Hand-over after the visit to the assembler with the bench cells

They fit and press housings by hand and want a four-axis SCARA robot arm to take over. We would build 400 a year.

**Work**
- 600 mm reach, 8 kg with gripper, centred on the tool axis and all within 100 mm of it.
- Full stretch anywhere within 115° either side of straight ahead; parts as near as 200 mm to the shoulder axis.
- At least 180 mm vertical travel, with the bare tool end coming down to the level of the mounting face.
- A quarter turn at full stretch with 8 kg in 0.6 s, the tool turning half round meanwhile. Two such moves per part, one part every 6 s.
- Presses with 150 N. Repeats within ±0.05 mm.
- The load stays up when power fails, and nothing drops out if it is released by hand. No search for zero after a year switched off.

**Place**
- Indoors, IP20. Base with its sockets within 200 x 350 mm; 650 mm free height above the mounting face; 25 kg at most, as two people carry it in.
- Bench plates exist: four M8 threads on a 150 mm square, and 6 mm dowels midway along two opposite sides.
- Their grippers clamp on a 20 mm round shaft. They need a 15-pole socket, a network socket, two 6 mm air lines and one 4 mm, all at the outer end of the arm.
- Our cabinet stands beside it: 220 V, 1,550 W, four coordinated servo axes, 24 V 1 A.

**Cost**
The arm without cabinet must leave our works below 4,500 euros, tooling spread over two years.

**Who makes it**
We have machining centres, lathes, a sheet-metal shop, printers and an assembly hall. Nearby firms mould, forge, extrude, weld, grind, cut gears, cast by every common method, plate, paint and populate boards. Catalogue drive parts come within weeks.

**Design reasoning**

**What a quarter turn in 0.6 s costs**

Speeding up for half the move and braking for the other half keeps the peak lowest, and takes 4 × 1.57 / 0.6² = 17.5 rad/s². The load has 8 × 0.6² = 2.9 kg m² about the shoulder. I estimate 2.4 more for the links, so 5.3 in all. The shoulder needs 5.3 × 17.5 = 93 N m. Moving for 1.2 s in every 6, that averages 93 × √0.2 = 42 N m.

The elbow must keep its link in line meanwhile: 8 × 0.6 × 17.5 × 0.3 = 25 N m for the load and about 13 for the link. That is 38 N m at peak and 17 on average.

The tool carries 8 × 0.1² = 0.08 kg m². Half a turn in 0.6 s needs 2.8 N m. The lift holds 8.6 kg, which is 84 N, and presses with 150 N.

**Two equal links**

The links are 300 and 300 mm, with the elbow folding 145° each way. The nearest point is then 2 × 300 × sin 17.5° = 180 mm from the shoulder. Links of 350 and 250 would stop at 204 mm and miss the 200 mm limit.

The elbow motor could sit over the shoulder and drive through a belt. But it weighs 0.85 kg, and at 300 mm adds only 0.08 of the 5.3 kg m². It stays at the elbow, without the belt.

**Reducers without play**

A planetary reducer with 3 arc minutes of backlash would let the tool wander 0.5 mm at 600 mm. Both arm joints therefore get 50:1 strain wave units with a crossed roller bearing inside, size 32 at the shoulder and 25 at the elbow. The bearing carries the arm, so neither joint needs another.

A 400 W motor (1.27 N m) gives the shoulder 47 N m rated and 140 peak after losses. A 200 W motor gives the elbow 24 and 70.

That motor also speeds up its own rotor and the wave generator, which I estimate at 0.0004 kg m². Through 50:1 they count as 0.0004 × 50² = 1 kg m² at the joint. This raises the shoulder's peak to 6.3 × 17.5 = 110 N m and its average to 49, just above the rating.

The controller therefore speeds up for a third of each move, coasts for a third and brakes for a third: 1.57 / (0.2 × 0.4) = 19.6 rad/s². That takes 6.3 × 19.6 = 124 N m, and 127 with the tool's half turn, but only for 0.8 s in every 6. The average is 127 × √(0.8 / 6) = 46 N m, and the shoulder motor needs only 1,900 rpm. The elbow's peak rises to 46 N m with the tool's turn, and its average stays at 17.

**One shaft that lifts and turns**

A splined quill could be raised by a separate screw and a carriage. The carriage would ride at the quill's top, which rises to 581 mm, so the cover would have to grow from 468 mm to more than that. I use a bought ball screw spline instead: a 20 mm shaft with both groove patterns and two rotary nuts. Turning the screw nut lifts; turning both nuts together rolls. The cabinet has to coordinate the two.

The length follows from the travel: 24 mm for the gripper, two 10 mm collars, 160 mm between the stop faces and 206 mm from stop to stop make 410 mm.

**Belts within a 129 mm arm**

Elbow, roll and lift motors stand in a row from the elbow axis toward the quill, shafts down. The lift motor (200 W) drives the screw nut by one HTD 5M belt, 24 to 32 teeth. Its 0.64 N m gives 0.64 × 32/24 × 2π / 0.02 = 268 N, or about 220 after losses.

The roll needs a ratio near 10 from a 100 W motor. In one step, a 24-tooth 3M pulley would need a partner of 246 teeth, 235 mm across and wider than the arm. Two steps, 24:84 and 15:44, give 10.27:1, with 2.9 N m rated and 8.8 peak. At that peak the second belt pulls 8.8 / 0.035 = 251 N of the 270 allowed.

**Castings, and one mould**

Base, inner arm and outer frame are hollow bodies with walls of about 5 mm. They are sand cast in A356, milled and painted. Three die-casting tools at an assumed 50,000 euros each would add 150,000 / 800 = 188 euros a robot over two years. Cast iron is 2.7 times as dense; the three castings weigh roughly 7 kg, so iron would add about 12 kg and break the 25 kg limit.

Inside the frame the seats lie at one height, 258 mm above the floor, so one level serves the lower nut, the upper nut's bracket, the idler and the bridge.

The cover is the one moulding, in 2.8 mm ABS. An assumed 30,000 euro mould costs 38 euros a robot. Welded sheet would need grinding and painting on every one.

The shoulder ring, nut bracket and large pulleys are turned and milled from 6061, since no tool pays at 400 a year. Panels are laser-cut 5052. The motor plates are 4 mm steel, thick enough to tap.

**Stops that take the worst blow**

At the controller's top speed of 420°/s, the loaded arm holds ½ × 5.3 × 7.33² = 142 J. A 16 mm pin of 42CrMo4 under the arm meets a steel plate on a 40 mm polyurethane block, backed by a cast lug. For that I estimate 21 mm of squeeze and 20 kN. The motor's rotating parts add ½ × 1 × 7.33² = 27 J through the gear. At 20 kN that is 1 mm more squeeze, which brings the arm against the conduit: a stiffer block is to be worked out, and block and reducer are still to be tested. Block and plate are renewed after such a blow.

If the lift is released by hand, 8.6 kg falls 200 mm with 17 J. The upper collar lands on a polyurethane sleeve, with an estimated 6.3 kN. A snap ring in a groove backs the collar, so the quill cannot drop out. A hand under the gripper could still be crushed. The release button must therefore work only with the drivers off, and free the brakes only while relays in the arm short the lift and roll motors' windings, so that the load sinks slowly; how fast is to be tested. Still to be worked out are a circuit that frees no brake unless both motors are shorted, contacts that stand the motors' 310 V, and room for them among the leads at the brake board.

**Leads round the joints**

Thirteen leads and tubes pack to a 19 mm bundle. The motor shafts run through the middle of both reducers, so an inside route would need hollow units and motors set aside with belts. I lead the bundle through a 36 mm conduit from the base to the panel on top of the outer arm, with a swivel at each end and a clip beyond each.

The price is a keep-out zone round the conduit. With the shoulder more than 65° from straight ahead, the elbow folds less toward the rear, down to 115°.

The gripper's sockets stand in a pocket of the cover's roof. Four lithium cells behind the rear panel keep the encoders alive: 4 × 2.4 Ah at 0.1 mA is 96,000 hours before ageing. Lift and roll motors have brakes, with a release button on top. Shoulder and elbow move level and have none.

**Building and servicing**

The shoulder drive is built on its ring and lowered into the base. The inner arm follows, then the frame with the elbow reducer. The elbow motor has its own flange and lifts out with the joint whole. Quill, belts, nut bracket and lift motor go in from above. The arm is wired open, then the cover comes down. The shoulder motor comes out only after the arm is lifted off.

**Check against the brief**

- Reach: met, 600 mm.
- Near limit: met straight ahead, where the tool axis comes to 180 mm. The base's front corners stand 126 mm from the shoulder axis, so toward them a gripper that fills its 100 mm and hangs down to the foot needs 226 mm; the 200 mm is missed there. It is missed at 115° to the side too, where the foot's edge needs 190 / sin 115° = 210 mm. The corners hold the floor bolts, so the buyer is to be asked: do parts this near lie straight ahead, or does the gripper stay within 200 − 126 = 74 mm?
- Sweep at full stretch: met, 130° each side.
- Travel: met, 200 mm, from 168 mm above the mounting face to 32 below.
- Quarter turn and half turn of the tool: not shown yet. With the controller's speed curve, the shoulder takes 127 of 140 N m and the tool 0.08 × 3.14 / (0.2 × 0.4) = 3.1 of 8.8. The inertias are estimates, to be worked out from the pieces; then the move is to be tested.
- One part in 6 s: not shown either. The shoulder averages 46 N m against 47 rated. That is only 1 below the rating, on estimated inertias, so the motor's heat is to be tested at this pace. The elbow averages 17 of 24, with a peak of 46 of 70.
- Press force: the lift gives 220 N rated. The reducer bearings' ratings are to be confirmed with their supplier.
- Repeatability: to be tested.
- Power failure and hand release: brakes and snap ring provide for them; the brakes' grip and the drop are to be tested. A release that spares a hand under the gripper is missed until the relays are worked out.
- Year switched off: met by the cells' capacity.
- Base: met, 180 mm wide and 299 long with sockets, plugs not counted.
- Height: met by the quill, 581 mm at the upper stop. The conduit's arch, drawn 540 mm high, rises as the shoulder turns back; how far is to be worked out.
- Mass: the budget is 19.5 kg, but the pieces add up to about 22.4. Both are below 25; to be weighed.
- Bench plate, gripper shaft and supply lines: met, with four holes on a 150 mm square, 6 mm dowel holes midway, a 20 mm shaft, and all five connections in the cover's roof.
- Supply: the motors are rated 900 W together, which leaves 650 W for losses and electronics; to be tested. Brakes and lamp take 0.62 of the 1 A at 24 V; the relays' share is to be added.
- IP20: to be tested.
- Cost: not costed; parts, work and tooling must be priced against the 4,500 euros before release. Sand castings, a single mould and catalogue drives serve it.

Weak spots are the conduit's keep-out zone, the second roll belt at 93% of its limit, and the shoulder motor's access. If nothing were lost on the way, the roll motor's peak would pull that belt with 0.95 × 3.5 / 0.0119 = 279 N, just over the limit, so its driver must cap the motor at 0.9 N m, which gives 265 N. The elbow's end stops are bare screw heads without a cushion. At 660°/s the load alone brings ½ × 8 × 0.3² × 11.5² = 48 J; stopped within 1 mm, that is 48 kN, more than an M8 screw bears. They must get cushions, and a full-speed blow there is then to be tested. The upper stop has only a 2 mm pad, meant for slow contact. At 1.1 m/s it would have to take 5.2 J, with at least 2.6 kN: a thicker pad and the lower collar's grip are to be worked out, and a full-speed run into it is to be tested.

The model below has none of these: the relays, the elbow's cushions, the shoulder's stiffer block and the upper stop's thicker pad. No robot may be released until they are in, and both they and the speed curve are tested; the near limit waits for the buyer.

design.py (build123d, millimetres) builds the pieces and their assembly, and ends with product, the parts list, where each made piece names the folder of its shop programs. Its other words: bodies: what moves as one, the first standing still; joins: how the copies of a body hold; joints: a tree, each at 0 in the pose drawn; stops: copies that meet at the end of a range; couples: gears, screws, belts and cables; cables: drawn only; order: each copy with the way it comes from, and how far; show: about six seconds of the product at work; stands: false if it is held, hung or bolted down; mounted: what a wall, door or bench holds; part_of: the larger machine; yearly: how many are made in a year; spec: the ratings, loads, sizes and flows of such a product; drives: what moves each axis; tools: tool points with their payload; unit: two parts of one bought reducer or screw. Part 1 of 4:

FILE: design.py
"""Four-axis SCARA robot, 600 mm reach, 8 kg. Heights (names that end in _Z) are above the floor."""

import functools
import math

from build123d import *


# ---------------------------------------------------------------- axes
INNER_LINK = 300
OUTER_LINK = 300
SHOULDER_POSE = 90
SHOULDER_SWING = 130
ELBOW_SWING = 145
ROLL_SWING = 360
REDUCTION = 50
LEAD = 20

# ---------------------------------------------------------------- threads and fits
PITCH = {3: 0.5, 4: 0.7, 5: 0.8, 6: 1, 8: 1.25}
TAP_DRILL = {3: 2.5, 4: 3.3, 5: 4.2, 6: 5, 8: 6.8}
CLEAR = {3: 3.4, 4: 4.5, 5: 5.5, 6: 6.6, 8: 9}
COUNTERBORE = {4: 8, 5: 9.5}
FIT, WIDE_FIT = 0.04, 0.1  # comes off the diameter of a spigot; the wide one where its pilot is milled
LEAD_IN = 0.5
EDGE_BREAK = 0.3  # on the cut edges of base and inner arm that a hand meets; milled, but not drawn
DOWEL_D, DOWEL_L, DOWEL_HOLE = 4, 12, 7
AXIS = [(0, 0)]
UP = (Align.CENTER, Align.CENTER, Align.MIN)


def circle_of(d, count, start=0, centre=(0, 0)):
    """Evenly spaced places on a bolt circle."""
    return [polar(d / 2, start + 360 * k / count, centre) for k in range(count)]


def polar(r, angle, centre=(0, 0)):
    return centre[0] + r * math.cos(math.radians(angle)), centre[1] + r * math.sin(math.radians(angle))


def both_sides(*points):
    """Each place and its mirror image across the x axis."""
    return [(x, side * y) for x, y in points for side in (1, -1)]


def left_and_right(*points):
    """Each place and its mirror image across the y axis."""
    return [(side * x, y) for x, y in points for side in (1, -1)]


def slope(degrees):
    return math.tan(math.radians(degrees))


# ---------------------------------------------------------------- strain wave units, hat type, sizes 32 and 25
SIZE_32 = dict(outside=142, pilot=110, length=42, spline=14, ring=23.4, flange=3.6, teeth=81.2, race=113, out_circle=132, in_circle=100, m=5, in_seal=86, out_seal=120)
SIZE_25 = dict(outside=110, pilot=85, length=34, spline=10, ring=18.7, flange=3.3, teeth=63.5, race=88, out_circle=102, in_circle=77, m=4, in_seal=66, out_seal=90)
OUT_SCREWS, IN_SCREWS = 12, 16
CORD, GROOVE_W, GROOVE_DEPTH = 1.5, 2.1, 1.15
SHOULDER_SETBACK, ELBOW_SETBACK = 12, 20  # from the circular spline's face to the motor's
WASHER_D, WASHER_T = 28, 3
WASHER_SCREWS = circle_of(21, 3, 60)
SEAL_D, SEAL_W, SEAL_STOP_D = 24, 5, 20

# ---------------------------------------------------------------- AC servo motors, flanges 60 and 40
FRAME_60 = dict(side=60, pilot=50, pilot_h=3, circle=70, flange=6, shaft=14, shaft_l=30, encoder=28)
FRAME_40 = dict(side=40, pilot=30, pilot_h=2.5, circle=46, flange=5, shaft=8, shaft_l=25, encoder=22)
SHOULDER_MOTOR_L, ELBOW_MOTOR_L, LIFT_MOTOR_L, ROLL_MOTOR_L = 80, 48, 75, 86  # without the encoder; the last two with their brakes
MOTOR_60_SCREWS = circle_of(FRAME_60["circle"], 4, 45)
MOTOR_40_SCREWS = circle_of(FRAME_40["circle"], 2, 45)
PILOT_DEPTH = FRAME_60["pilot_h"] + 0.5
SEAL_SEAT = PILOT_DEPTH + SEAL_W + 0.5
SEAT_WALL, GENERATOR_HUB_L = 12, 17  # from the motor's face to the grease; the hub ends with the motor's shaft
PLUG_OUT, PLUG_W, PLUG_H = 11, 16, 10
SHAFT_FLAT = 0.5

# ---------------------------------------------------------------- base
BASE_TOP_Z = 133
BASE_FRONT, FOOT_REAR = -88, 158
BASE_REAR = 178
BASE_WAIST, BASE_CHEST = 63, 83  # half widths
WAIST_Z, CHEST_Z = 59, 104
WAIST_R, CHEST_R, SHOULDER_R = 70, 80, 11
BASE_WALL, BASE_DECK = 5, 10
FOOT_HALF, FOOT_T = 90, 15
FOOT_SQUARE, FOOT_FIRST = 150, -62
FOOT_BOLTS = left_and_right((FOOT_SQUARE / 2, FOOT_FIRST), (FOOT_SQUARE / 2, FOOT_FIRST + FOOT_SQUARE))
FOOT_DOWELS, FOOT_DOWEL_D = left_and_right((FOOT_SQUARE / 2, FOOT_FIRST + FOOT_SQUARE / 2)), 6
PLATE_T, PLATE_BOTTOM_Z = 1.5, 1.5
PLATE_SCREWS = [*left_and_right((73.5, 126), (60.5, 65), (57.5, 6)), (0, 6)]
PLATE_THREAD = 10
CONDUIT_AT = (0, 150)  # the arm passes over the gland, and would reach the conduit 144 degrees from straight ahead
BASE_EARTH, BENCH_EARTH = (-29, CONDUIT_AT[1]), (-50, 160)  # under the deck, and on it for the bench's own earth lead
CONDUIT_D, CONDUIT_HOLE = 36, 46
CONDUIT_PLATE = (68, 56, 3)
CONDUIT_SCREWS = left_and_right((27, 20), (27, -20))
# A post hangs from the deck before the gland, and carries the clip that grips the harness
BASE_CLIP_Z, CLIP_POST, CLIP_POST_FROM, CLIP_POST_Z, CLIP_THREAD = 111, (28, 15, 3), 4, 103, 9
# The controller's keep-out zone: the outer arm's centre line stays so far from the gland's axis, which leaves 37 beside the conduit for its lean and sway,
# and the quill so far from the base's middle plane or from its rear face, where the plugs are. See elbow_range
KEEP_OUT = 120

# ---------------------------------------------------------------- shoulder stop
STOP_RADIUS, STOP_TIP_D, STOP_PIN_OUT = 96, 13, 14
# The pin under the arm meets a steel plate on a polyurethane block, which a lug of the base backs. The motor's peak torque squeezes the block by 4.
# Full speed with 8 kg at full reach (142 J) squeezes it by 21, with 20 kN: 620 MPa in the pin, and the arm stands just short of the conduit.
# Block and plate are renewed after such a blow
STOP_PIN_D, STOP_TIP_L, STOP_PIN_SEAT, STOP_PIN_PRESS, STOP_BOSS_W = 16, 7, 36, 0.04, 32
BUMPER_L, BUMPER_W, BUMPER_H, STRIKE_T, STRIKE_INSET = 40, 25, 22, 6, 1
BUMPER_SCREW, BUMPER_SEAT = [(7, 0)], 16
STOP_MEETS = SHOULDER_SWING - SHOULDER_POSE + 1
BUMPER_ANGLE, BUMPER_RADIUS = 57, 95  # the block's axis is the tangent there
BUMPER_BACK = STOP_PIN_D / 2 + STRIKE_T + BUMPER_L - STOP_RADIUS * math.sin(math.radians(BUMPER_ANGLE - STOP_MEETS))
BUMPER_AT = polar(BUMPER_BACK, BUMPER_ANGLE + 90, polar(BUMPER_RADIUS, BUMPER_ANGLE))
BUMPER_SCREWS = left_and_right(polar(BUMPER_SCREW[0][0], BUMPER_ANGLE - 90, BUMPER_AT))
STOP_LUG_Z, STOP_LUG_HEEL = BASE_TOP_Z + BUMPER_H, 10
STOP_LUG_INNER, STOP_LUG_OUTER = (polar(side * (BUMPER_W / 2 + 1), BUMPER_ANGLE, BUMPER_AT) for side in (-1, 1))
# Zero marks: flutes that line up across a joint pick the motor's turn, and its absolute encoder gives the rest
MARK_D, MARK_DEPTH, MARK_L = 4, 1, 5
BASE_MARK = [(0, STOP_LUG_INNER[1] - MARK_D / 2 + MARK_DEPTH)]

# ---------------------------------------------------------------- shoulder ring
RING_D, RING_T = 162, 12
RING_NECK_D, RING_H = 136, 27
RING_SPIGOT_D, RING_SPIGOT_H, RING_POCKET_D = 120, 4, 111
RING_SEAT = 23  # of the circular spline, above the base
RING_SCREWS = circle_of(150, 12, 15)
RING_SCREW_SEAT, RING_SCREW_THREAD = 7.5, 12
RING_DOWEL = [(0, 75)]
SHOULDER_Z = BASE_TOP_Z + RING_SEAT
SHOULDER_IN = circle_of(SIZE_32["in_circle"], IN_SCREWS, 11.25)
SHOULDER_OUT = circle_of(SIZE_32["out_circle"], OUT_SCREWS)

# ---------------------------------------------------------------- inner arm
ARM_BOTTOM_Z, ARM_TOP_Z = 156.5, 211
ARM_R1, ARM_R2, ARM_DRAFT = 74.5, 60, 1.2  # radii at the top
BEVEL_W, BEVEL_H = 13, 4
ARM_WALL, ARM_DECK, ARM_RIB, ARM_CROSS_RIB = 5.5, 6, 4, 165
ARM_SEAT_Z = SHOULDER_Z + SIZE_32["length"]
ARM_BORE_D, ARM_PILOT_H, ARM_RELIEF_D = 143.5, 6, 104
ARM_SCREW_Z = ARM_TOP_Z - 6
ELBOW_SEAT_Z, ELBOW_DECK_Z = 208, 200
ELBOW_POCKET_D, ELBOW_ISLAND_D = 111, 79
CAP_D, CAP_T, CAP_REBATE, CAP_POST_D = 116, 1.5, 2, 14
ELBOW_STOPS = both_sides((INNER_LINK - 74, 30))
ELBOW_STOP_BOSS_Z = 195
ELBOW_Z = ELBOW_SEAT_Z + SIZE_25["length"]
ELBOW_IN = circle_of(SIZE_25["in_circle"], IN_SCREWS, 11.25)
ELBOW_OUT = circle_of(SIZE_25["out_circle"], OUT_SCREWS, 0, (INNER_LINK, 0))

# ---------------------------------------------------------------- outer arm frame; x runs from the elbow axis
FRAME_BOTTOM_Z, SEAM_Z, FRAME_DRUM_Z = 226, 278, 217
FRAME_R, FRAME_NOSE, FRAME_NOSE_HALF, FRAME_CORNER_R, FRAME_DRAFT = 64, 350.5, 60.5, 46, 2.2
FRAME_WALL, FRAME_FLOOR, FRAME_RIM = 5.5, 5, 4.8
DRUM_R, DRUM_BORE_D = 61.5, 113
DECK_Z, LEDGE_T, NOSE_DECK_T, NOSE_DECK_FROM = 258, 8, 10, 259  # every seat inside lies at one height
PAD_FROM = 40  # the pads along the walls begin so far from the middle
PADS, LIFT_PAD = (60, 91, 160, 196), 112  # where they end and begin along the arm
PAD_FLARE, IDLER_WELL_D = 3, 92  # room for the first roll belt
LUG_END, LUG_W, LUG_Z = 81, 18, 215
QUILL = (OUTER_LINK, 0)
FLANGE_D, FLANGE_SPIGOT_D, FLANGE_LIP = 110, 88, 3
FLANGE_T, FLANGE_RIM = 12, DECK_Z - LEDGE_T - ELBOW_Z
FLANGE_SCREWS = circle_of(98, 8, 22.5)
FLANGE_SCREW_SEAT = 7.5
# The elbow's motor lifts out on a flange of its own, with its wave generator, and leaves the joint whole
MOTOR_FLANGE_D, MOTOR_FLANGE_HALF, MOTOR_SPIGOT_D, MOTOR_SPIGOT_L, MOTOR_RECESS_D = 86, 32.5, 63.5, 7, 34
MOTOR_FLANGE_SCREWS = both_sides(polar(39, 22.5), polar(39, 157.5))
MOTOR_O_RING, MOTOR_O_RING_AT = 61, 3.5
COVER_SCREWS, FOOT_SCREW = both_sides((116, 58), (329, 47.5)), [(-59, 0)]
RIM_SCREWS = COVER_SCREWS + FOOT_SCREW
COVER_BOSS_R = 5.5
BELLY_FROM, BELLY_T, BELLY_INSET = 202, 2, 4
BELLY_SCREWS = both_sides((296, 49), (209, 50))
HATCH_D = 16  # reaches the idler's end screw
ARM_EARTH = (46, -47)

# ---------------------------------------------------------------- cover
COVER_TOP_Z, SKIRT_Z, COVER_WALL, COVER_DRAFT = 468, 312, 2.8, 0.6
COVER_R, COVER_NOSE, COVER_NOSE_HALF, COVER_CORNER_R = 64.5, 353, 62.5, 48
COVER_WAIST = [(42, 69, 30), (77, 61.5, 25), (87, 55.5, 7), (122, 52.5, 150), (350, 49.5, 49)]  # above the skirt
ROOF_FROM, ROOF_R, COVER_EDGE_R = 100, 380, 3
COVER_INSIDE_R, COVER_RIB_R = 1.5, 1  # in the corners between its walls, and at the roots of the window's ribs and the screw slots
TURRET_FOOT_Z, TURRET_FOOT_R, TURRET_Z, TURRET_R, TURRET_BLEND = 380, 31, 451, 27.4, 9
NECK_R, NECK_BORE_R = 24.6, 21.5
SLOT_W, COVER_SEAT_Z = 8.4, 284
COVER_HOLE = 4.8  # ISO 273 coarse for M4, as the moulding's length scatters
PANEL_Z, PANEL_T, WELL_Z = 453, 3, 454
PANEL_FROM, PANEL_TO, PANEL_HALF, PANEL_R = -37.5, 91.5, 39.5, 8.5
PANEL_GAP, WELL_LIP = 1, 1
SILL_Z, SILL_BOSS_D = 291, 9  # the cover's rear foot, which joins its two sides
# Above the foot the back has a window, which the user panel's leg closes. With the swivel turned straight back, the cover lifts 190 past the conduit
GAP_HALF, LEG_X, SHUT_OFF = 24, -47, 3  # where steel shuts on steel, the mould has so many degrees
EAR_SCREWS, EAR_W = both_sides((-8, 34)), 10  # an ear holds the top of each side to the user panel
EAR_WASHER = (3.2, 9, 0.8)  # ISO 7093 M3, which spans the ear's wide hole
# The user's plugs stand in a pocket of the roof, 200 from the swivel and below the conduit
PORTS_AT, PORTS_Z, PORT_WELL, PORT_WELL_Z = (218, 0), 415, (68, 68, 8), 419

# ---------------------------------------------------------------- ball screw spline
QUILL_D, QUILL_BORE, QUILL_TIP_Z, QUILL_L = 20, 14, 139, 410
HELIX_FROM_Z, HELIX_TURNS, SPLINE_FROM_Z = 252, 15, 180  # all grooves run out at the top, where the nuts go on
TOOL_FLAT, TOOL_FLAT_FROM, TOOL_FLAT_L = 1, 8, 10  # for the tool's set screw, and the roll's zero
NUT_BODY_D, NUT_BODY_L, NUT_FLANGE_D, NUT_FLANGE_T = 48, 21, 64, 6
NUT_BOSS_D, NUT_FACE, NUT_TAIL_D, SCREW_NUT_L, SPLINE_NUT_L = 39.5, 18, 35, 48, 63
NUT_SCREWS = circle_of(56, 6, 30)
PULLEY_SCREWS = circle_of(31, 4, 45)
COLLAR_D, COLLAR_H, COLLAR_SLIT, COLLAR_SCREW_X, COLLAR_SEAT, COLLAR_SEAT_D = 38, 10, 1.5, 14, 5, 7.5
LOWER_COLLAR_Z, UPPER_COLLAR_Z = 163, QUILL_TIP_Z + QUILL_L - COLLAR_H
# A snap ring DIN 7993 A20 backs the upper collar, whose recess hoops it in its groove, so that the quill cannot drop out
SNAP_WIRE, SNAP_GAP, SNAP_GROOVE_R, SNAP_RECESS_D, SNAP_RECESS = 2, 4, 1.1, 22.2, 4
SNAP_Z = UPPER_COLLAR_Z + COLLAR_H - SNAP_RECESS + SNAP_WIRE / 2
LIFT_STROKE = 200  # the controller's; it ends 3 short of each stop
BUFFER_D, BUFFER_T = 38, 2  # the top stop's pad, inside the shroud
SHROUD_D, SHROUD_TIP_D, SHROUD_STEP, SHROUD_H = 58, 50, 17, 34
SHROUD_MOUTH, SHROUD_WEB_AT, SHROUD_WEB_T, SHROUD_HOLE, SHROUD_BORE, SHROUD_SPIGOT_D = 41, 17, 4, 22, 38, 42  # the lower collar runs up into its mouth
SHROUD_SCREWS = circle_of(50, 4, 45)
SHROUD_Z = FRAME_BOTTOM_Z - BELLY_T - SHROUD_H
BRACKET_D, BRACKET_BORE, BRACKET_H, BRACKET_TOP_T, BRACKET_WINDOW, WINDOW_H = 96, 78, 60, 12, 76, 39
BRACKET_BOSS_D, BRACKET_BOSS_BORE, BRACKET_STEP = 88, 66, 46
BRACKET_SCREWS = both_sides((9, 42.5), (-9, 42.5))
BRACKET_DOWELS = both_sides((0, 43.5))
DOWEL_SLOT = (DOWEL_D + 0.02, DOWEL_D + 1)  # the first dowel places the bracket; the second only clocks it, in a slot that points at the first
SCREW_NUT_Z = DECK_Z + BRACKET_H
# The quill's bottom stop is a polyurethane sleeve in a dished seat, which stands on the nut bracket under the port bracket's foot.
# The full load, let fall through the whole stroke (17 J), squeezes it by 7.5, with 6.3 kN
PILLARS, PILLAR_D, PILLAR_H = both_sides(polar(38, 60), polar(38, 120)), 8, 30
DISH_D, DISH_T, DISH_MOUTH, DISH_DEPTH, DISH_BOSS_D, DISH_BOSS_H = 86, 6, 46, 4, 60, 2
CUSHION_D, CUSHION_H = 36, 15
DISH_Z = SCREW_NUT_Z + PILLAR_H
CUSHION_Z = DISH_Z + DISH_T - DISH_DEPTH
PORT_BRACKET_Z, PORT_BRACKET_T, PORT_BRACKET_BEND, PORT_BRACKET_HALF = DISH_Z + DISH_T, 3, 4, 39
PORT_BRACKET_FROM, PORT_BRACKET_WEB, PORT_BRACKET_TO, PORT_BRACKET_R = 180, 262, 329, 8

# ---------------------------------------------------------------- belt drives
# HTD forms: pitch, pitch line over the pulley's tips, belt's back over the pitch line, groove's depth, radii of its root and of the tips
HTD_3M = dict(name="HTD 3M", pitch=3, land=0.381, back=0.8, depth=1.28, root=0.9, tip=0.3)
HTD_5M = dict(name="HTD 5M", pitch=5, land=0.572, back=1.168, depth=2.16, root=1.6, tip=0.48)
ROLL_MOTOR_TEETH, IDLER_TEETH, FIRST_BELT = 24, 84, 140  # 3M, 9 wide: pulls 83 N at the motor's peak, of 100 allowed
PINION_TEETH, ROLL_NUT_TEETH, SECOND_BELT = 15, 44, 66  # 5M, 15 wide: 251 N, of 270
LIFT_MOTOR_TEETH, LIFT_NUT_TEETH, LIFT_BELT = 24, 32, 90  # 5M, 9 wide: 100 N, of 150
NARROW, WIDE, BELT_PLAY = 9, 15, 1.4
FIRST_BELT_Z, SECOND_BELT_Z, LIFT_BELT_Z = 242.6, 285, 339
ROLL_MOTOR_Y = 22
PULLEY_SKIRT, PULLEY_SKIRT_D, PULLEY_WEB, PULLEY_BORE = 3, 48, 5, 21
LIFT_PULLEY_H, ROLL_PULLEY_H, ROLL_PULLEY_RECESS = 9, 17.5, 54
# Stock pulleys of the two motors: bore, hub's diameter and length, flanges' diameter and thickness
ROLL_MOTOR_PULLEY, LIFT_MOTOR_PULLEY = (FRAME_40["shaft"], 16, 7.5, 26, 1.2), (FRAME_60["shaft"], 30, 10, 43, 1.5)


def pitch_radius(form, teeth):
    return teeth * form["pitch"] / (2 * math.pi)


def tip_radius(form, teeth):
    return pitch_radius(form, teeth) - form["land"]


def centres(form, belt, teeth_1, teeth_2):
    """The distance between two pulleys that a belt of so many teeth gives."""
    r1, r2, length = pitch_radius(form, teeth_1), pitch_radius(form, teeth_2), belt * form["pitch"]
    distance = length / 2
    for _ in range(20):
        lean = math.asin((r1 - r2) / distance)
        distance = (length - r1 * (math.pi + 2 * lean) - r2 * (math.pi - 2 * lean)) / (2 * math.cos(lean))
    return distance


IDLER = (OUTER_LINK - centres(HTD_5M, SECOND_BELT, PINION_TEETH, ROLL_NUT_TEETH), 0)
ROLL_MOTOR = (IDLER[0] - math.sqrt(centres(HTD_3M, FIRST_BELT, ROLL_MOTOR_TEETH, IDLER_TEETH) ** 2 - ROLL_MOTOR_Y**2), ROLL_MOTOR_Y)
LIFT_MOTOR = (OUTER_LINK - centres(HTD_5M, LIFT_BELT, LIFT_MOTOR_TEETH, LIFT_NUT_TEETH), 0)
BUFFER_Z = SHROUD_Z + SHROUD_WEB_AT - BUFFER_T
LIFT_UP = BUFFER_Z - (LOWER_COLLAR_Z + COLLAR_H)
LIFT_DOWN = UPPER_COLLAR_Z - (CUSHION_Z + CUSHION_H)
OVERTRAVEL = (LIFT_UP + LIFT_DOWN - LIFT_STROKE) / 2

# Idler; heights from the deck
BEARING_BORE, BEARING_D, BEARING_W, BEARING_INNER_D = 12, 28, 8, 17  # 6001
BEARING_SEAT_D = BEARING_D - 0.01  # M7
HOLDER = (36, 111, 8)
HOLDER_HUB_D, HOLDER_FROM, HOLDER_TO, HOLDER_STOP_D = 35, -7, 17, 24
HOLDER_SCREWS = both_sides((-7, 50), (7, 50))
TRAVEL = 4  # of a tensioning slot
IDLER_COLLAR_D, IDLER_FROM = 16, -20.5
PINION_FROM, PINION_TO = (SECOND_BELT_Z - DECK_Z + side * (WIDE + 1) / 2 for side in (-1, 1))
RIM_T, RIM_LIP, PINION_RIM_D = 1.5, 0.5, 28
IDLER_PULLEY_FROM, IDLER_PULLEY_TO, IDLER_HUB_D = -21, -9.5, 22
# The end screw clamps hub, bearings and spacer through a thick washer: friction alone carries the 3.3 N m, and the key would bear 46 MPa.
IDLER_KEY, IDLER_KEY_AT, IDLER_WASHER_D, IDLER_WASHER_T = (4, 12), -13.5, 20, 3
POST_D, POST_H, POST_PIN_D, POST_PIN_L, POST_SCREW_H, POST_PRESS = 10, 11, 6, 8, 6, 0.028
POSTS = both_sides((IDLER[0] + 27, 47))  # a spanner swings on each tension screw and locknut, clear of deck and rim

# Motor plates and their bridge
MOTOR_PLATE_T, MOTOR_PLATE_BEND = 4, 4
TAB_OUT = MOTOR_PLATE_BEND + MOTOR_PLATE_T
PILOT_PLAY = 0.4
# The roll motor takes up both roll belts, so it has a whole TRAVEL toward the elbow; its plate's tail is an open fork, which then still clears the motor flange by 1.
ROLL_TAIL = MOTOR_FLANGE_D / 2 + TRAVEL + 1 - ROLL_MOTOR[0]
ROLL_PLATE = [(22, -22, 3), (22, 30, 3), (-43, 30, 5), (-43, 19, 5), (-30, 16, 4), (-30, -12, 3), (ROLL_TAIL, -12, 2), (ROLL_TAIL, -28, 2), (-28, -28, 4), (-22, -22, 4)]
ROLL_MOTOR_SCREWS = [(x, -y) for x, y in MOTOR_40_SCREWS]
ROLL_CLAMPS = [(11, 25), (-35, 24.5), (-36, -20)]
ROLL_TAB_AT, ROLL_TAB_W, ROLL_TAB_H, ROLL_SCREW_H = 22, 14, 19, 10
BRIDGE_T, BRIDGE_HALF, BRIDGE_FOOT, BRIDGE_SILL, BRIDGE_H = 20, 55, 10, 16, 90
BRIDGE_FROM = LIFT_MOTOR[0] - BRIDGE_T / 2
TOWER_Y, TOWER_W, SPOT_DEPTH = 36, 14, 1
BRIDGE_SCREWS, LIFT_CLAMPS = both_sides((LIFT_MOTOR[0], 49)), both_sides((LIFT_MOTOR[0], TOWER_Y))
LIFT_PLATE_Z = DECK_Z + BRIDGE_H
LIFT_PLATE_BACK, LIFT_TAB_AT, LIFT_TAB_H, LIFT_SCREW_DROP = -32, 32, 22, 16

# ---------------------------------------------------------------- panels, fittings and boards
SUPPORT_Y, SUPPORT_HALF, SUPPORT_FOOT_TO, SUPPORT_FOOT_HALF, SUPPORT_BEND = 33, 32, 51, 24.5, 4
SUPPORT_TOP_TO, SUPPORT_FOOT_R = 22.5, 5  # the top flanges clear the corners of the swivel's locknut by 1.7, however it is turned
SUPPORT_WINDOW, SUPPORT_WINDOW_AT = (26, 110, 10), (0, 100)
CLIP_X, CLIP_Z, CLIP_KEY_HOLE = 24, 365, 8  # the arm's clip is tightened through the other support
# P-clip 18 x 12: the thirteen leads pack to 19, so its lining is squeezed by a third
CLIP_D, CLIP_BAND, CLIP_T, CLIP_BEND, CLIP_HOLE, CLIP_SCREW_AT, CLIP_END = 18, 12, 0.8, 1.5, 5.3, 15, 21
CLIP_W, CLIP_LINER, CLIP_RUN, CLIP_ARC = 14.4, 1.5, 7.5, 297
CLIP_AXIS, CLIP_LEG_T = CLIP_D / 2 + CLIP_LINER + CLIP_T, 2 * CLIP_T + 0.2
SUPPORT_SCREWS = [(2, 26.5), (26, 26.5)]
PANEL_SCREWS = [(side * x, side * y) for side in (1, -1) for x, y in SUPPORT_SCREWS]
SWIVEL_AT, SWIVEL_HEADING, SWIVEL_D, SWIVEL_H = (-10, 0), 135, 38, 14
SWIVEL_HEX_H = 5  # down in the cover's well
ELBOW_TUBE_D, ELBOW_BORE, ELBOW_BEND, ELBOW_RISE = 31, 26, 30, 2
UNION_D, UNION_AF, UNION_L, UNION_FLANGE = 44, 41, 24, 4
FITTING_THREAD, FITTING_NUT_AF, FITTING_NUT_H = 32, 36, 5  # M32 x 1.5
# Bulkhead parts: thread, its pitch, head diameter and height, depth behind the panel's face, nut across flats
BULKHEADS = {"lamp": (12, 0.75, 14, 13, 20, 14), "button": (12, 0.75, 14, 13, 20, 14), "air 6": (14, 1, 17, 10, 18, 17), "air 4": (12, 1, 14, 10, 18, 14),
    "network": (16, 1.5, 18, 10, 16, 19)}
PANEL_PORTS = {"lamp": [(57, 0)], "button": [(78, 0)]}
ARM_PORTS = {"air 6": both_sides((197, 14)), "air 4": [(220, 14)], "network": [(220, -14)]}
REAR_PORTS = {"air 6": [(-45, 83), (-21, 83)], "air 4": [(21, 83)], "network": [(45, 83)]}
DSUB_FLANGE, DSUB_SHELL, DSUB_SCREWS = (39.2, 12.5, 1), (27.5, 10.7, 2.7), left_and_right((16.65, 0))  # D-sub DA-15, IEC 60807
DSUB_CUTOUT, DSUB_SLANT = (30.5, 13, 2.2), 10  # its standard cut-out for mounting from the front
ARM_DSUB, REAR_DSUB = (241, 0), (-21, 102)
SOCKET_FLANGE, SOCKET_HOLE, SOCKET_SCREWS = 28.6, 20.5, left_and_right((11.5, 11.5), (11.5, -11.5))  # MIL-DTL-26482, shell 14
POWER_FLANGE, POWER_CUTOUT, POWER_SCREWS = (40, 28, 3), 22, left_and_right((15, 0))  # rectangular connector, size 3A
POWER_AT, SIGNAL_AT = (55, 107), (-57, 108)
EARTH_BAR, EARTH_BAR_AT, EARTH_BAR_SCREWS = (64, 8, 8), (0, 115), left_and_right((28, 0))
EARTH_WAYS = [(7 * (k - 3), 0) for k in range(7)]
BOARD_T, BOARD_HOLE, STANDOFF_D, STANDOFF_H = 1.6, 3.2, 4.2, 8
BATTERY_BOARD, BATTERY_BOARD_AT, BATTERY_BOARD_HOLES = (96, 58), (0, 44), left_and_right((43, 24), (43, -24))
CELL_D, CELL_L, CELL_STEP, TIE_W, TIE_T, TIE_SLOT = 14.5, 50.5, 14.6, 4.8, 1.3, (2.4, 6)
CELL_PAIRS, TIE_HALF = left_and_right((18, 0)), (CELL_STEP + CELL_D) / 2
CELLS = [(x + side * CELL_STEP / 2, y) for x, y in CELL_PAIRS for side in (1, -1)]
TIE_AT = [(x + side * (TIE_HALF + TIE_T / 2), y) for x, y in CELL_PAIRS for side in (1, -1)]
CELL_PLUGS = [(42, 9 * (k - 1.5)) for k in range(4)]
AXIS_PLUGS = [(-x, y) for x, y in CELL_PLUGS]
BRAKE_PLUGS = {"controller": (-5, 14), "lamp": (12, 14), "button": (20, 3), "lift": (8, -15), "roll": (-10, -15)}
BRAKE_BOARD, BRAKE_BOARD_AT, BRAKE_BOARD_HOLES = (56, 46), (0, 126), left_and_right((23, 18), (23, -18))


# ================================================================ features
def rounds(d, start, end, points=AXIS, plane=Plane.XY, mode=Mode.ADD):
    """Round bosses from one height of the plane to another."""
    with Locations(*[plane.location * Pos(x, y, min(start, end)) for x, y in points]):
        Cylinder(d / 2, abs(end - start), align=UP, mode=mode)


def holes(d, start, end, points=AXIS, plane=Plane.XY):
    rounds(d, start, end, points, plane, Mode.SUBTRACT)


def drill_depth(m, thread):
    return thread + 3 * PITCH[m]


def tapped(m, mouth, thread, points=AXIS, plane=Plane.XY):
    """Blind threads; a negative length runs down from the mouth."""
    holes(m, mouth, mouth + thread, points, plane)
    holes(TAP_DRILL[m], mouth, mouth + math.copysign(drill_depth(m, abs(thread)), thread), points, plane)


def lead_in(d, mouth, way, points=AXIS, plane=Plane.XY):
    """The chamfer at the mouth of a bore that runs up (1) or down (-1) from there."""
    with Locations(*[plane.location * Location((x, y, mouth), (90 - 90 * way, 0, 0)) for x, y in points]):
        Cone(d / 2 + LEAD_IN, d / 2 - LEAD_IN, 2 * LEAD_IN, align=UP, mode=Mode.SUBTRACT)


def block(x0, x1, y0, y1, z0, z1, mode=Mode.ADD):
    with Locations(((x0 + x1) / 2, (y0 + y1) / 2, (z0 + z1) / 2)):
        Box(abs(x1 - x0), abs(y1 - y0), abs(z1 - z0), mode=mode)


def outline(points):
    """A polygon; a third number at a corner is its radius."""
    with BuildSketch() as shape:
        turn = sum(a[0] * b[1] - a[1] * b[0] for a, b in zip(points, [*points[1:], points[0]]))
        Polygon(*[p[:2] for p in (points if turn > 0 else points[::-1])], align=None)
        for x, y, r in (p for p in points if len(p) == 3):
            fillet(shape.vertices().sort_by_distance((x, y, 0))[0], r)
    return shape.sketch


def symmetric(points, axis="x"):
    """Half an outline, completed across the x or the y axis."""
    sx, sy = (1, -1) if axis == "x" else (-1, 1)
    return outline([*points, *[(sx * p[0], sy * p[1], *p[2:]) for p in points[::-1]]])


def corners(sketch):
    """The vertices of a sketch in the making at which its edges meet at an angle."""
    def ways(v):
        return [e.tangent_at(t) for e in sketch.edges() for t in (0, 1) if (e.position_at(t) - Vector(v)).length < 1e-4]

    return [v for v in sketch.vertices() if ways(v)[0].cross(ways(v)[1]).length > 0.02]


def chamfered(points):
    """A lathe profile of (radius, height); a third number at a corner is its chamfer."""
    out = []
    for k, (r, z, *size) in enumerate(points):
        for near in (points[k - 1], points[(k + 1) % len(points)]) if size else ():
            share = size[0] / math.dist((r, z), near[:2])
            out.append((r + (near[0] - r) * share, z + (near[1] - z) * share))
        out += [] if size else [(r, z)]
    return out


def turn(points, mode=Mode.ADD):
    revolve(Plane.XZ * outline(chamfered(points)), Axis.Z, mode=mode)


def drafted(sketch, start, end, draft):
    """A sketch drawn from one height to another; a positive draft narrows it on the way."""
    prisms = [Solid.extrude(face, (0, 0, end - start)) for face in (Pos(0, 0, start) * sketch).faces()]
    neutral = Plane((0, 0, start), z_dir=(0, 0, end - start))
    return Part([prism.draft([f for f in prism.faces() if abs(f.normal_at().Z) < 0.01], neutral, draft) for prism in prisms])


def disc(d):
    with BuildSketch() as shape:
        Circle(d / 2)
    return shape.sketch


def pull(sketch, start, end, plane=Plane.XY, mode=Mode.ADD):
    extrude(plane.offset(start) * sketch, amount=end - start, dir=plane.z_dir, mode=mode)


def moved(points, centre):
    return [(x + centre[0], y + centre[1]) for x, y in points]


ACROSS = Plane(origin=(0, 0, 0), x_dir=(1, 0, 0), z_dir=(0, -1, 0))  # sketch in x and z; heights run to -y
ALONG = Plane(origin=(0, 0, 0), x_dir=(0, 1, 0), z_dir=(1, 0, 0))  # sketch in y and z; heights run to +x


# ================================================================ base
def shield(foot):
    """The base's cross-section, from its foot up."""
    return symmetric([*foot, (BASE_WAIST, WAIST_Z, WAIST_R), (BASE_CHEST, CHEST_Z, CHEST_R), (BASE_CHEST, BASE_TOP_Z, SHOULDER_R)], "y")


def base_section():
    return shield([(FOOT_HALF, 0), (FOOT_HALF, FOOT_T), (BASE_WAIST, FOOT_T)])


def rear_section():
    return shield([(BASE_WAIST, 0)])


def plate_outline():
    return shield([(BASE_WAIST, PLATE_BOTTOM_Z, 4)])


def base_room():
    """The cored tunnel's section: a bead runs along each side wall for the middle pair of plate screws"""
    waist, chest, deck = BASE_WAIST - BASE_WALL, BASE_CHEST - BASE_WALL, BASE_TOP_Z - BASE_DECK
    floor = [(3.5, 11, 3), (8, BASE_WALL, 4), (waist - 10, BASE_WALL, 5), (waist, BASE_WALL + 10, 5)]
    bead = [(waist, 52, 10), (waist - 2.5, 61, 8), (waist - 2.5, 70, 4), (waist + 7, 75.5, 5)]
    return symmetric([*floor, *bead, (chest - 1, CHEST_Z + 1, 20), (chest, deck - 8, 5), (chest - 8, deck, 5)], "y")


def stop_lug():
    """The plan of the lug behind the ring; a buffer lies against each of its slanted faces"""
    return symmetric([(*STOP_LUG_INNER, 1), (*STOP_LUG_OUTER, 1), (*polar(STOP_LUG_HEEL, BUMPER_ANGLE + 90, STOP_LUG_OUTER), 6)], "y")


CLIP_FACE = CONDUIT_AT[1] - CLIP_AXIS
BASE_CLIP_SCREW = [(-CLIP_SCREW_AT, BASE_CLIP_Z)]
DECK_SCREWS, DECK_TAP = [*moved(CONDUIT_SCREWS, CONDUIT_AT), BASE_EARTH, BENCH_EARTH, *BUMPER_SCREWS], BASE_DECK + 2


def clip_post():
    """With a patch of the deck, into which it is blended."""
    (width, depth, r), under_deck = CLIP_POST, BASE_TOP_Z - BASE_DECK
    middle = Pos(-CLIP_POST_FROM - width / 2, CLIP_FACE - depth / 2)
    with BuildSketch() as plan:
        RectangleRounded(width, depth, r)
    with BuildPart() as post:
        pull(middle * disc(2 * width), under_deck, under_deck + 1)
        pull(middle * plan.sketch, CLIP_POST_Z, under_deck)
        fillet(post.faces().filter_by(Plane.XY).sort_by(Axis.Z)[1].inner_wires()[0].edges(), r)
    return post.part


def make_base():
    under_deck = BASE_TOP_Z - BASE_DECK
    with BuildPart() as base:
        pull(base_section(), -FOOT_REAR, -BASE_FRONT, ACROSS)
        pull(rear_section(), -BASE_REAR, -FOOT_REAR, ACROSS)
        pull(base_room(), -BASE_REAR, -BASE_FRONT, ACROSS, Mode.SUBTRACT)
        pull(stop_lug(), BASE_TOP_Z, STOP_LUG_Z)
        add(clip_post())
        holes(RING_SPIGOT_D, under_deck - 1, BASE_TOP_Z)
        lead_in(RING_SPIGOT_D, BASE_TOP_Z, -1)
        holes(CONDUIT_HOLE, under_deck - 1, BASE_TOP_Z, [CONDUIT_AT])
        tapped(4, BASE_TOP_Z, -RING_SCREW_THREAD, RING_SCREWS)
        holes(DOWEL_D, BASE_TOP_Z - DOWEL_L / 2, BASE_TOP_Z, RING_DOWEL)
        holes(MARK_D, STOP_LUG_Z - MARK_L, STOP_LUG_Z, BASE_MARK)
        tapped(4, BASE_TOP_Z, -DECK_TAP, DECK_SCREWS)
        tapped(5, -CLIP_FACE, CLIP_THREAD, BASE_CLIP_SCREW, ACROSS)
        holes(CLEAR[8], 0, FOOT_T, FOOT_BOLTS)  # four M8 on a 150 square
        holes(FOOT_DOWEL_D, 0, FOOT_T, FOOT_DOWELS)  # H7, so that a robot can be changed without teaching it again
        tapped(4, -BASE_FRONT, -PLATE_THREAD, PLATE_SCREWS, ACROSS)
        tapped(4, -BASE_REAR, PLATE_THREAD, PLATE_SCREWS, ACROSS)
    return base.part


def make_front_cover():
    with BuildPart() as cover:
        pull(plate_outline(), 0, PLATE_T)
        holes(CLEAR[4], 0, PLATE_T, PLATE_SCREWS)
    return cover.part


def motor_seat(face):
    """The pilot and the seal's seat of a 60 flange motor whose face lies at that height, from the outside in."""
    pilot, seal = face + PILOT_DEPTH, face + SEAL_SEAT
    return [(FRAME_60["pilot"] / 2, face, LEAD_IN), (FRAME_60["pilot"] / 2, pilot), (SEAL_D / 2, pilot, LEAD_IN), (SEAL_D / 2, seal), (SEAL_STOP_D / 2, seal),
        (SEAL_STOP_D / 2, face + SEAT_WALL)]


RING_MOTOR_FACE = RING_SEAT - SHOULDER_SETBACK
RING_PROFILE = [
    (RING_POCKET_D / 2, -RING_SPIGOT_H, LEAD_IN), (RING_POCKET_D / 2, RING_MOTOR_FACE), *motor_seat(RING_MOTOR_FACE),
    (SIZE_32["pilot"] / 2, RING_SEAT), (SIZE_32["pilot"] / 2, RING_H, LEAD_IN), (RING_NECK_D / 2, RING_H, 1), (RING_NECK_D / 2, RING_T),
    (RING_D / 2, RING_T, 1), (RING_D / 2, 0, 1), ((RING_SPIGOT_D - WIDE_FIT) / 2, 0), ((RING_SPIGOT_D - WIDE_FIT) / 2, -RING_SPIGOT_H, LEAD_IN)]
MOTOR_THREAD = 7


def make_shoulder_ring():
    with BuildPart() as ring:
        turn(RING_PROFILE)
        holes(CLEAR[4], 0, RING_T, RING_SCREWS)
        holes(COUNTERBORE[4], RING_SCREW_SEAT, RING_T, RING_SCREWS)
        holes(CLEAR[5], 0, RING_SEAT, SHOULDER_IN)
        tapped(4, RING_MOTOR_FACE, MOTOR_THREAD, MOTOR_60_SCREWS)
        holes(DOWEL_D, 0, DOWEL_HOLE, RING_DOWEL)
    return ring.part


# ================================================================ inner arm
ARM_LEAN = math.degrees(math.asin((ARM_R1 - ARM_R2) / INNER_LINK))
ARM_FLARE = (ARM_TOP_Z - ARM_BOTTOM_Z) * slope(ARM_DRAFT)


def arm_plan(grow=0):
    r1, r2, elbow = ARM_R1 + grow, ARM_R2 + grow, (INNER_LINK, 0)
    (a, b), (c, d) = both_sides(polar(r1, 90 - ARM_LEAN)), both_sides(polar(r2, 90 - ARM_LEAN, elbow))
    with BuildSketch() as plan:
        with BuildLine():
            ThreePointArc(a, (-r1, 0), b)
            Line(b, d)
            ThreePointArc(d, (INNER_LINK + r2, 0), c)
            Line(c, a)
        make_face()
    return plan.sketch


def arm_skin(stock=0):
    """The arm's outer body: its long top edges are bevelled between the two round ends."""
    bevel = outline([(ARM_R1 - 3 * BEVEL_W, ARM_TOP_Z + 2 * BEVEL_H), (ARM_R1 + BEVEL_W, ARM_TOP_Z + 2 * BEVEL_H), (ARM_R1 + BEVEL_W, ARM_TOP_Z - 2 * BEVEL_H)])
    with BuildPart() as wedge:
        pull(bevel, 0, INNER_LINK * math.cos(math.radians(ARM_LEAN)), ALONG.rotated((0, 0, -ARM_LEAN)))
        for x, r in ((0, ARM_R1), (INNER_LINK, ARM_R2)):
            with Locations((x, 0, ARM_TOP_Z - 10)):
                Cone(r + 0.1 + 10 * slope(ARM_DRAFT), r + 0.1 - 10 * slope(ARM_DRAFT), 20, align=UP, mode=Mode.SUBTRACT)
    with BuildPart() as skin:
        add(drafted(arm_plan(ARM_FLARE + stock * slope(ARM_DRAFT)), ARM_BOTTOM_Z - stock, ARM_TOP_Z, ARM_DRAFT))
        add([wedge.part, mirror(wedge.part, Plane.XZ, mode=Mode.PRIVATE)], mode=Mode.SUBTRACT)
    return skin.part


def arm_pockets():
    """Four cast pockets between the ribs, open below"""
    with BuildSketch() as plan:
        add(arm_plan(ARM_FLARE - ARM_WALL))
        Circle(ARM_R1 + ARM_FLARE + 0.5, mode=Mode.SUBTRACT)
        with Locations((INNER_LINK, 0)):
            Circle(ARM_R2 + ARM_FLARE + 0.5, mode=Mode.SUBTRACT)
        Rectangle(2 * INNER_LINK, ARM_RIB, mode=Mode.SUBTRACT)
        with Locations((ARM_CROSS_RIB, 0)):
            Rectangle(ARM_RIB, 2 * ARM_R1, mode=Mode.SUBTRACT)
        SlotCenterToCenter(2 * STOP_RADIUS, STOP_BOSS_W, mode=Mode.SUBTRACT)  # the stop's boss grows out of the shoulder's wall
        fillet(corners(plan), 5.5)
    with BuildPart() as pockets:
        add(drafted(plan.sketch, ARM_BOTTOM_Z - 3, ARM_TOP_Z - ARM_DECK, ARM_DRAFT))
        fillet(pockets.edges().group_by(Axis.Z)[-1], 3)
        with Locations(*[(x, y, ELBOW_STOP_BOSS_Z) for x, y in ELBOW_STOPS]):
            Cone(7.5, 9, ARM_TOP_Z - ELBOW_STOP_BOSS_Z, align=UP, mode=Mode.SUBTRACT)
    return pockets.part


def arm_relief():
    """Room for the grease above the shoulder's wave generator."""
    with BuildPart() as relief:
        add(drafted(disc(ARM_RELIEF_D), ARM_SEAT_Z - 4, ARM_TOP_Z - ARM_DECK, 5))
        fillet(relief.edges().group_by(Axis.Z)[-1], 3)
    return relief.part


def elbow_pocket(d, floor):
    """The ring-shaped pocket under the elbow, round the cap's post."""
    post = CAP_POST_D / 2
    with BuildPart() as pocket:
        section = outline([(post, ARM_BOTTOM_Z - 3), (d / 2, ARM_BOTTOM_Z - 3), (d / 2 - 1, floor, 3), (ELBOW_ISLAND_D / 2 + 3, floor),
            (ELBOW_ISLAND_D / 2, ELBOW_DECK_Z + 1), (post + 1.2, ELBOW_DECK_Z + 1, 4)])
        revolve(Plane.XZ * section, Axis.Z)
    return Pos(INNER_LINK, 0) * pocket.part


def arm_hollows():
    return [arm_pockets(), arm_relief(), elbow_pocket(ELBOW_POCKET_D - 3, ELBOW_DECK_Z - 2)]


CAP_THREAD = 9
TAIL_MARK, ELBOW_MARK = [(MARK_DEPTH - MARK_D / 2 - ARM_R1 - ARM_FLARE, 0)], [(INNER_LINK, ARM_R2 + MARK_D / 2 - MARK_DEPTH)]


def make_inner_arm():
    elbow = [(INNER_LINK, 0)]
    with BuildPart() as arm:
        add(arm_skin())
        add(arm_hollows(), mode=Mode.SUBTRACT)
        # shoulder: the reducer's outer ring is piloted at the bottom of a clearance bore
        holes(ARM_BORE_D, ARM_BOTTOM_Z, ARM_SEAT_Z - ARM_PILOT_H)
        holes(SIZE_32["outside"], ARM_BOTTOM_Z, ARM_SEAT_Z)
        lead_in(ARM_BORE_D, ARM_BOTTOM_Z, 1)
        holes(CLEAR[5], ARM_SEAT_Z, ARM_TOP_Z, SHOULDER_OUT)
        holes(COUNTERBORE[5], ARM_SCREW_Z, ARM_TOP_Z, SHOULDER_OUT)
        # elbow: a recess for the reducer above, a seat for its screws and the cap below
        holes(SIZE_25["outside"], ELBOW_SEAT_Z, ARM_TOP_Z, elbow)
        lead_in(SIZE_25["outside"], ARM_TOP_Z, -1, elbow)
        with BuildSketch(Plane.XY.offset(ARM_BOTTOM_Z)):
            with Locations(*elbow):
                Circle(ELBOW_POCKET_D / 2)
                Circle(ELBOW_ISLAND_D / 2, mode=Mode.SUBTRACT)
        extrude(amount=ELBOW_DECK_Z - ARM_BOTTOM_Z, mode=Mode.SUBTRACT)
        holes(CLEAR[4], ELBOW_DECK_Z, ELBOW_SEAT_Z, ELBOW_OUT)
        holes(CAP_D, ARM_BOTTOM_Z, ARM_BOTTOM_Z + CAP_REBATE, elbow)
        tapped(4, ARM_BOTTOM_Z + CAP_REBATE, CAP_THREAD, elbow)
        # stops
        holes(STOP_PIN_D, ARM_BOTTOM_Z, ARM_BOTTOM_Z + STOP_PIN_SEAT, [(STOP_RADIUS, 0)])
        lead_in(STOP_PIN_D, ARM_BOTTOM_Z, 1, [(STOP_RADIUS, 0)])
        holes(8, ELBOW_STOP_BOSS_Z, ARM_TOP_Z, ELBOW_STOPS)
        # zero marks
        holes(MARK_D, ARM_BOTTOM_Z, ARM_BOTTOM_Z + MARK_L, TAIL_MARK)
        holes(MARK_D, ARM_TOP_Z - MARK_L, ARM_TOP_Z, ELBOW_MARK)
    return arm.part


# ================================================================ outer arm frame
def boat(r, nose, half, corner, inset=0):
    """The outer arm's plan: round about the elbow, tapering to a blunt nose."""
    lean = math.degrees(math.atan2(r - half, nose - corner))
    a, b = both_sides(polar(r - inset, 90 - lean))
    c, d = both_sides((nose - inset, a[1] - (nose - inset - a[0]) * slope(lean)))
    with BuildSketch() as plan:
        with BuildLine():
            ThreePointArc(a, (inset - r, 0), b)
            Polyline(b, d, c, a)
        make_face()
        fillet(plan.vertices().group_by(Axis.X)[-1], corner - inset)
    return plan.sketch


def frame_plan(z, inset=0):
    return boat(FRAME_R, FRAME_NOSE, FRAME_NOSE_HALF, FRAME_CORNER_R, inset + (SEAM_Z - z) * slope(FRAME_DRAFT))

def frame_skin(stock=0):
    with BuildPart() as skin:
        add(drafted(frame_plan(SEAM_Z + stock), SEAM_Z + stock, FRAME_BOTTOM_Z, FRAME_DRAFT))
        fillet(skin.edges().group_by(Axis.Z)[0], 2)
        add(drafted(disc(2 * DRUM_R + 0.8), FRAME_BOTTOM_Z + 4, FRAME_DRUM_Z, FRAME_DRAFT))
        lug = symmetric([(DRUM_BORE_D / 2 + 2, LUG_W / 2 + 0.3, 1), (LUG_END + 0.3, LUG_W / 2 + 0.3, 3)])
        add(drafted(lug, FRAME_BOTTOM_Z + 1, LUG_Z, FRAME_DRAFT))  # meets the stop screws of the inner arm
    return skin.part


def frame_well():
    """The cast hollow below the deck's height, between the elbow drum, the pads and the nose deck"""
    def wall(x):
        return FRAME_R - FRAME_WALL - (SEAM_Z - DECK_Z) * slope(FRAME_DRAFT) - x * (FRAME_R - FRAME_NOSE_HALF) / (FRAME_NOSE - FRAME_CORNER_R)

    def flank(pad):
        return [(20, PAD_FROM), (PADS[0], PAD_FROM, 4), (PADS[0], wall(PADS[0]), 5), *pad, (PADS[2], PAD_FROM + PAD_FLARE, 4), (PADS[2], wall(PADS[2]), 5),
            (PADS[3], wall(PADS[3]), 5), (PADS[3], PAD_FROM), (NOSE_DECK_FROM, PAD_FROM, 5)]

    roll_side = flank([(PADS[1], wall(PADS[1]), 5), (PADS[1], PAD_FROM, 4)])
    lift_side = flank([(LIFT_PAD - 12, wall(LIFT_PAD - 12), 6), (LIFT_PAD, PAD_FROM + 8, 6), (LIFT_PAD, PAD_FROM, 4)])
    with BuildSketch() as plan:
        add(outline([*roll_side, *[(x, -y, *r) for x, y, *r in lift_side[::-1]]]))
        with Locations(IDLER):
            Circle(IDLER_WELL_D / 2)
        Circle(DRUM_R, mode=Mode.SUBTRACT)
        fillet(corners(plan), 4.5)
    with BuildPart() as well:
        add(drafted(plan.sketch, DECK_Z + 2, FRAME_BOTTOM_Z + FRAME_FLOOR, FRAME_DRAFT))
        fillet(well.edges().group_by(Axis.Z)[0], 3)
    return well.part


def frame_mouth(stock=0):
    """The opening inside the rim, round the bosses of the cover screws."""
    with BuildSketch() as plan:
        add(frame_plan(SEAM_Z, FRAME_RIM + stock))
        with Locations(*RIM_SCREWS):
            Circle(COVER_BOSS_R + stock, mode=Mode.SUBTRACT)
        fillet(corners(plan), 5.5)
    return plan.sketch


def nose_hollow():
    """The cast hollow under the nose deck"""
    wide, narrow, x = FRAME_NOSE_HALF - 8, BRACKET_WINDOW / 2, OUTER_LINK - BRACKET_SCREWS[0][0]
    plan = symmetric([(NOSE_DECK_FROM + FRAME_WALL, wide, 6), (x - 12, wide, 6), (x - 6, narrow, 6), (FRAME_NOSE - 9, narrow, 20)])
    with BuildPart() as hollow:
        add(drafted(plan, FRAME_BOTTOM_Z - 3, DECK_Z - NOSE_DECK_T, 1.5))
        fillet(hollow.edges().group_by(Axis.Z)[-1], 3)
    return hollow.part


DECK_THREADS = {4: [*moved(HOLDER_SCREWS, IDLER), *moved(ROLL_CLAMPS[:2], ROLL_MOTOR), *moved(BRACKET_SCREWS, QUILL), ARM_EARTH], 5: BRIDGE_SCREWS}
DECK_THREAD = {4: 10.5, 5: 12}
COVER_THREAD, BELLY_THREAD = 8.5, 7.5
DRUM_MARK = [(0, DRUM_R + MARK_D / 2 - MARK_DEPTH)]


def make_frame():
    under_ledge, under_nose = DECK_Z - LEDGE_T, DECK_Z - NOSE_DECK_T
    with BuildPart() as frame:
        add(frame_skin())
        add([frame_well(), nose_hollow()], mode=Mode.SUBTRACT)
        pull(frame_mouth(), DECK_Z, SEAM_Z, mode=Mode.SUBTRACT)
        # elbow: the flange is piloted in the ledge, the reducer turns in the drum below it
        holes(DRUM_BORE_D, FRAME_DRUM_Z, under_ledge)
        holes(FLANGE_SPIGOT_D, under_ledge, DECK_Z)
        lead_in(FLANGE_SPIGOT_D, under_ledge, 1)
        holes(CLEAR[5], under_ledge, DECK_Z, FLANGE_SCREWS)
        holes(4, under_ledge, DECK_Z, moved(ROLL_CLAMPS[2:], ROLL_MOTOR))
        holes(MARK_D, FRAME_DRUM_Z, FRAME_DRUM_Z + MARK_L, DRUM_MARK)
        # nose: spline nut and screw nut bracket
        holes(NUT_BODY_D, under_nose - 1, DECK_Z, [QUILL])
        lead_in(NUT_BODY_D, DECK_Z, -1, [QUILL])
        holes(4, under_nose - 3, DECK_Z, moved(NUT_SCREWS, QUILL))
        holes(DOWEL_D, DECK_Z - DOWEL_L / 2, DECK_Z, moved(BRACKET_DOWELS, QUILL))
        # pads, rim and belly
        for m, points in DECK_THREADS.items():
            tapped(m, DECK_Z, -DECK_THREAD[m], points)
        holes(POST_PIN_D, DECK_Z - POST_PIN_L - 1, DECK_Z, POSTS)
        tapped(4, SEAM_Z, -COVER_THREAD, RIM_SCREWS)
        tapped(3, FRAME_BOTTOM_Z, BELLY_THREAD, BELLY_SCREWS)
        holes(HATCH_D, FRAME_BOTTOM_Z, FRAME_BOTTOM_Z + FRAME_FLOOR + 1, [IDLER])
    return frame.part


# ================================================================ cover
def panel_plan(grow=0):
    with BuildSketch() as plan:
        with Locations(((PANEL_FROM + PANEL_TO) / 2, 0)):
            RectangleRounded(PANEL_TO - PANEL_FROM + 2 * grow, 2 * (PANEL_HALF + grow), PANEL_R + grow)
    return plan.sketch


def screw_slots(grow=0):
    """The plan of the four slots that reach the cover's screws from above."""
    with BuildSketch() as plan:
        for (x, y), angle in zip(COVER_SCREWS, (90, -90, 53, -53)):
            with Locations(polar(6, angle, (x, y))):
                SlotCenterToCenter(12, SLOT_W + 2 * grow, rotation=angle)
    return plan.sketch


def port_well_plan(grow=0):
    with BuildSketch() as plan:
        with Locations(PORTS_AT):
            RectangleRounded(PORT_WELL[0] + 2 * grow, PORT_WELL[1] + 2 * grow, PORT_WELL[2] + grow)
    return plan.sketch


def window(wall):
    """The window in the cover's back, above its foot; its edges turn inward as two ribs and a sill, which end on the mould's shut-off."""
    sill, top, edge = SILL_Z - wall, COVER_TOP_Z + 1, LEG_X - PANEL_GAP
    with BuildPart() as cut:
        add(drafted(symmetric([(-2 * COVER_R, GAP_HALF + wall), (PANEL_FROM + PANEL_R, GAP_HALF + wall)]), sill, top, -0.5))
        if wall:
            pull(outline([(edge, sill), (edge + (top - sill) * slope(SHUT_OFF), top), (0, top), (0, sill)]), -COVER_R, COVER_R, ACROSS, Mode.SUBTRACT)
    return cut.part


def ears(top):
    """The two ears that reach from the well's wall over the user panel, filled out below."""
    with BuildSketch() as plan:
        for x, y in EAR_SCREWS:
            SlotCenterPoint((x, math.copysign(PANEL_HALF, y)), (x, y), EAR_W)
    return drafted(plan.sketch, WELL_Z - COVER_WALL, top, SHUT_OFF)


PANEL_TOP_Z = PANEL_Z + PANEL_T
EAR_Z = PANEL_TOP_Z + COVER_WALL
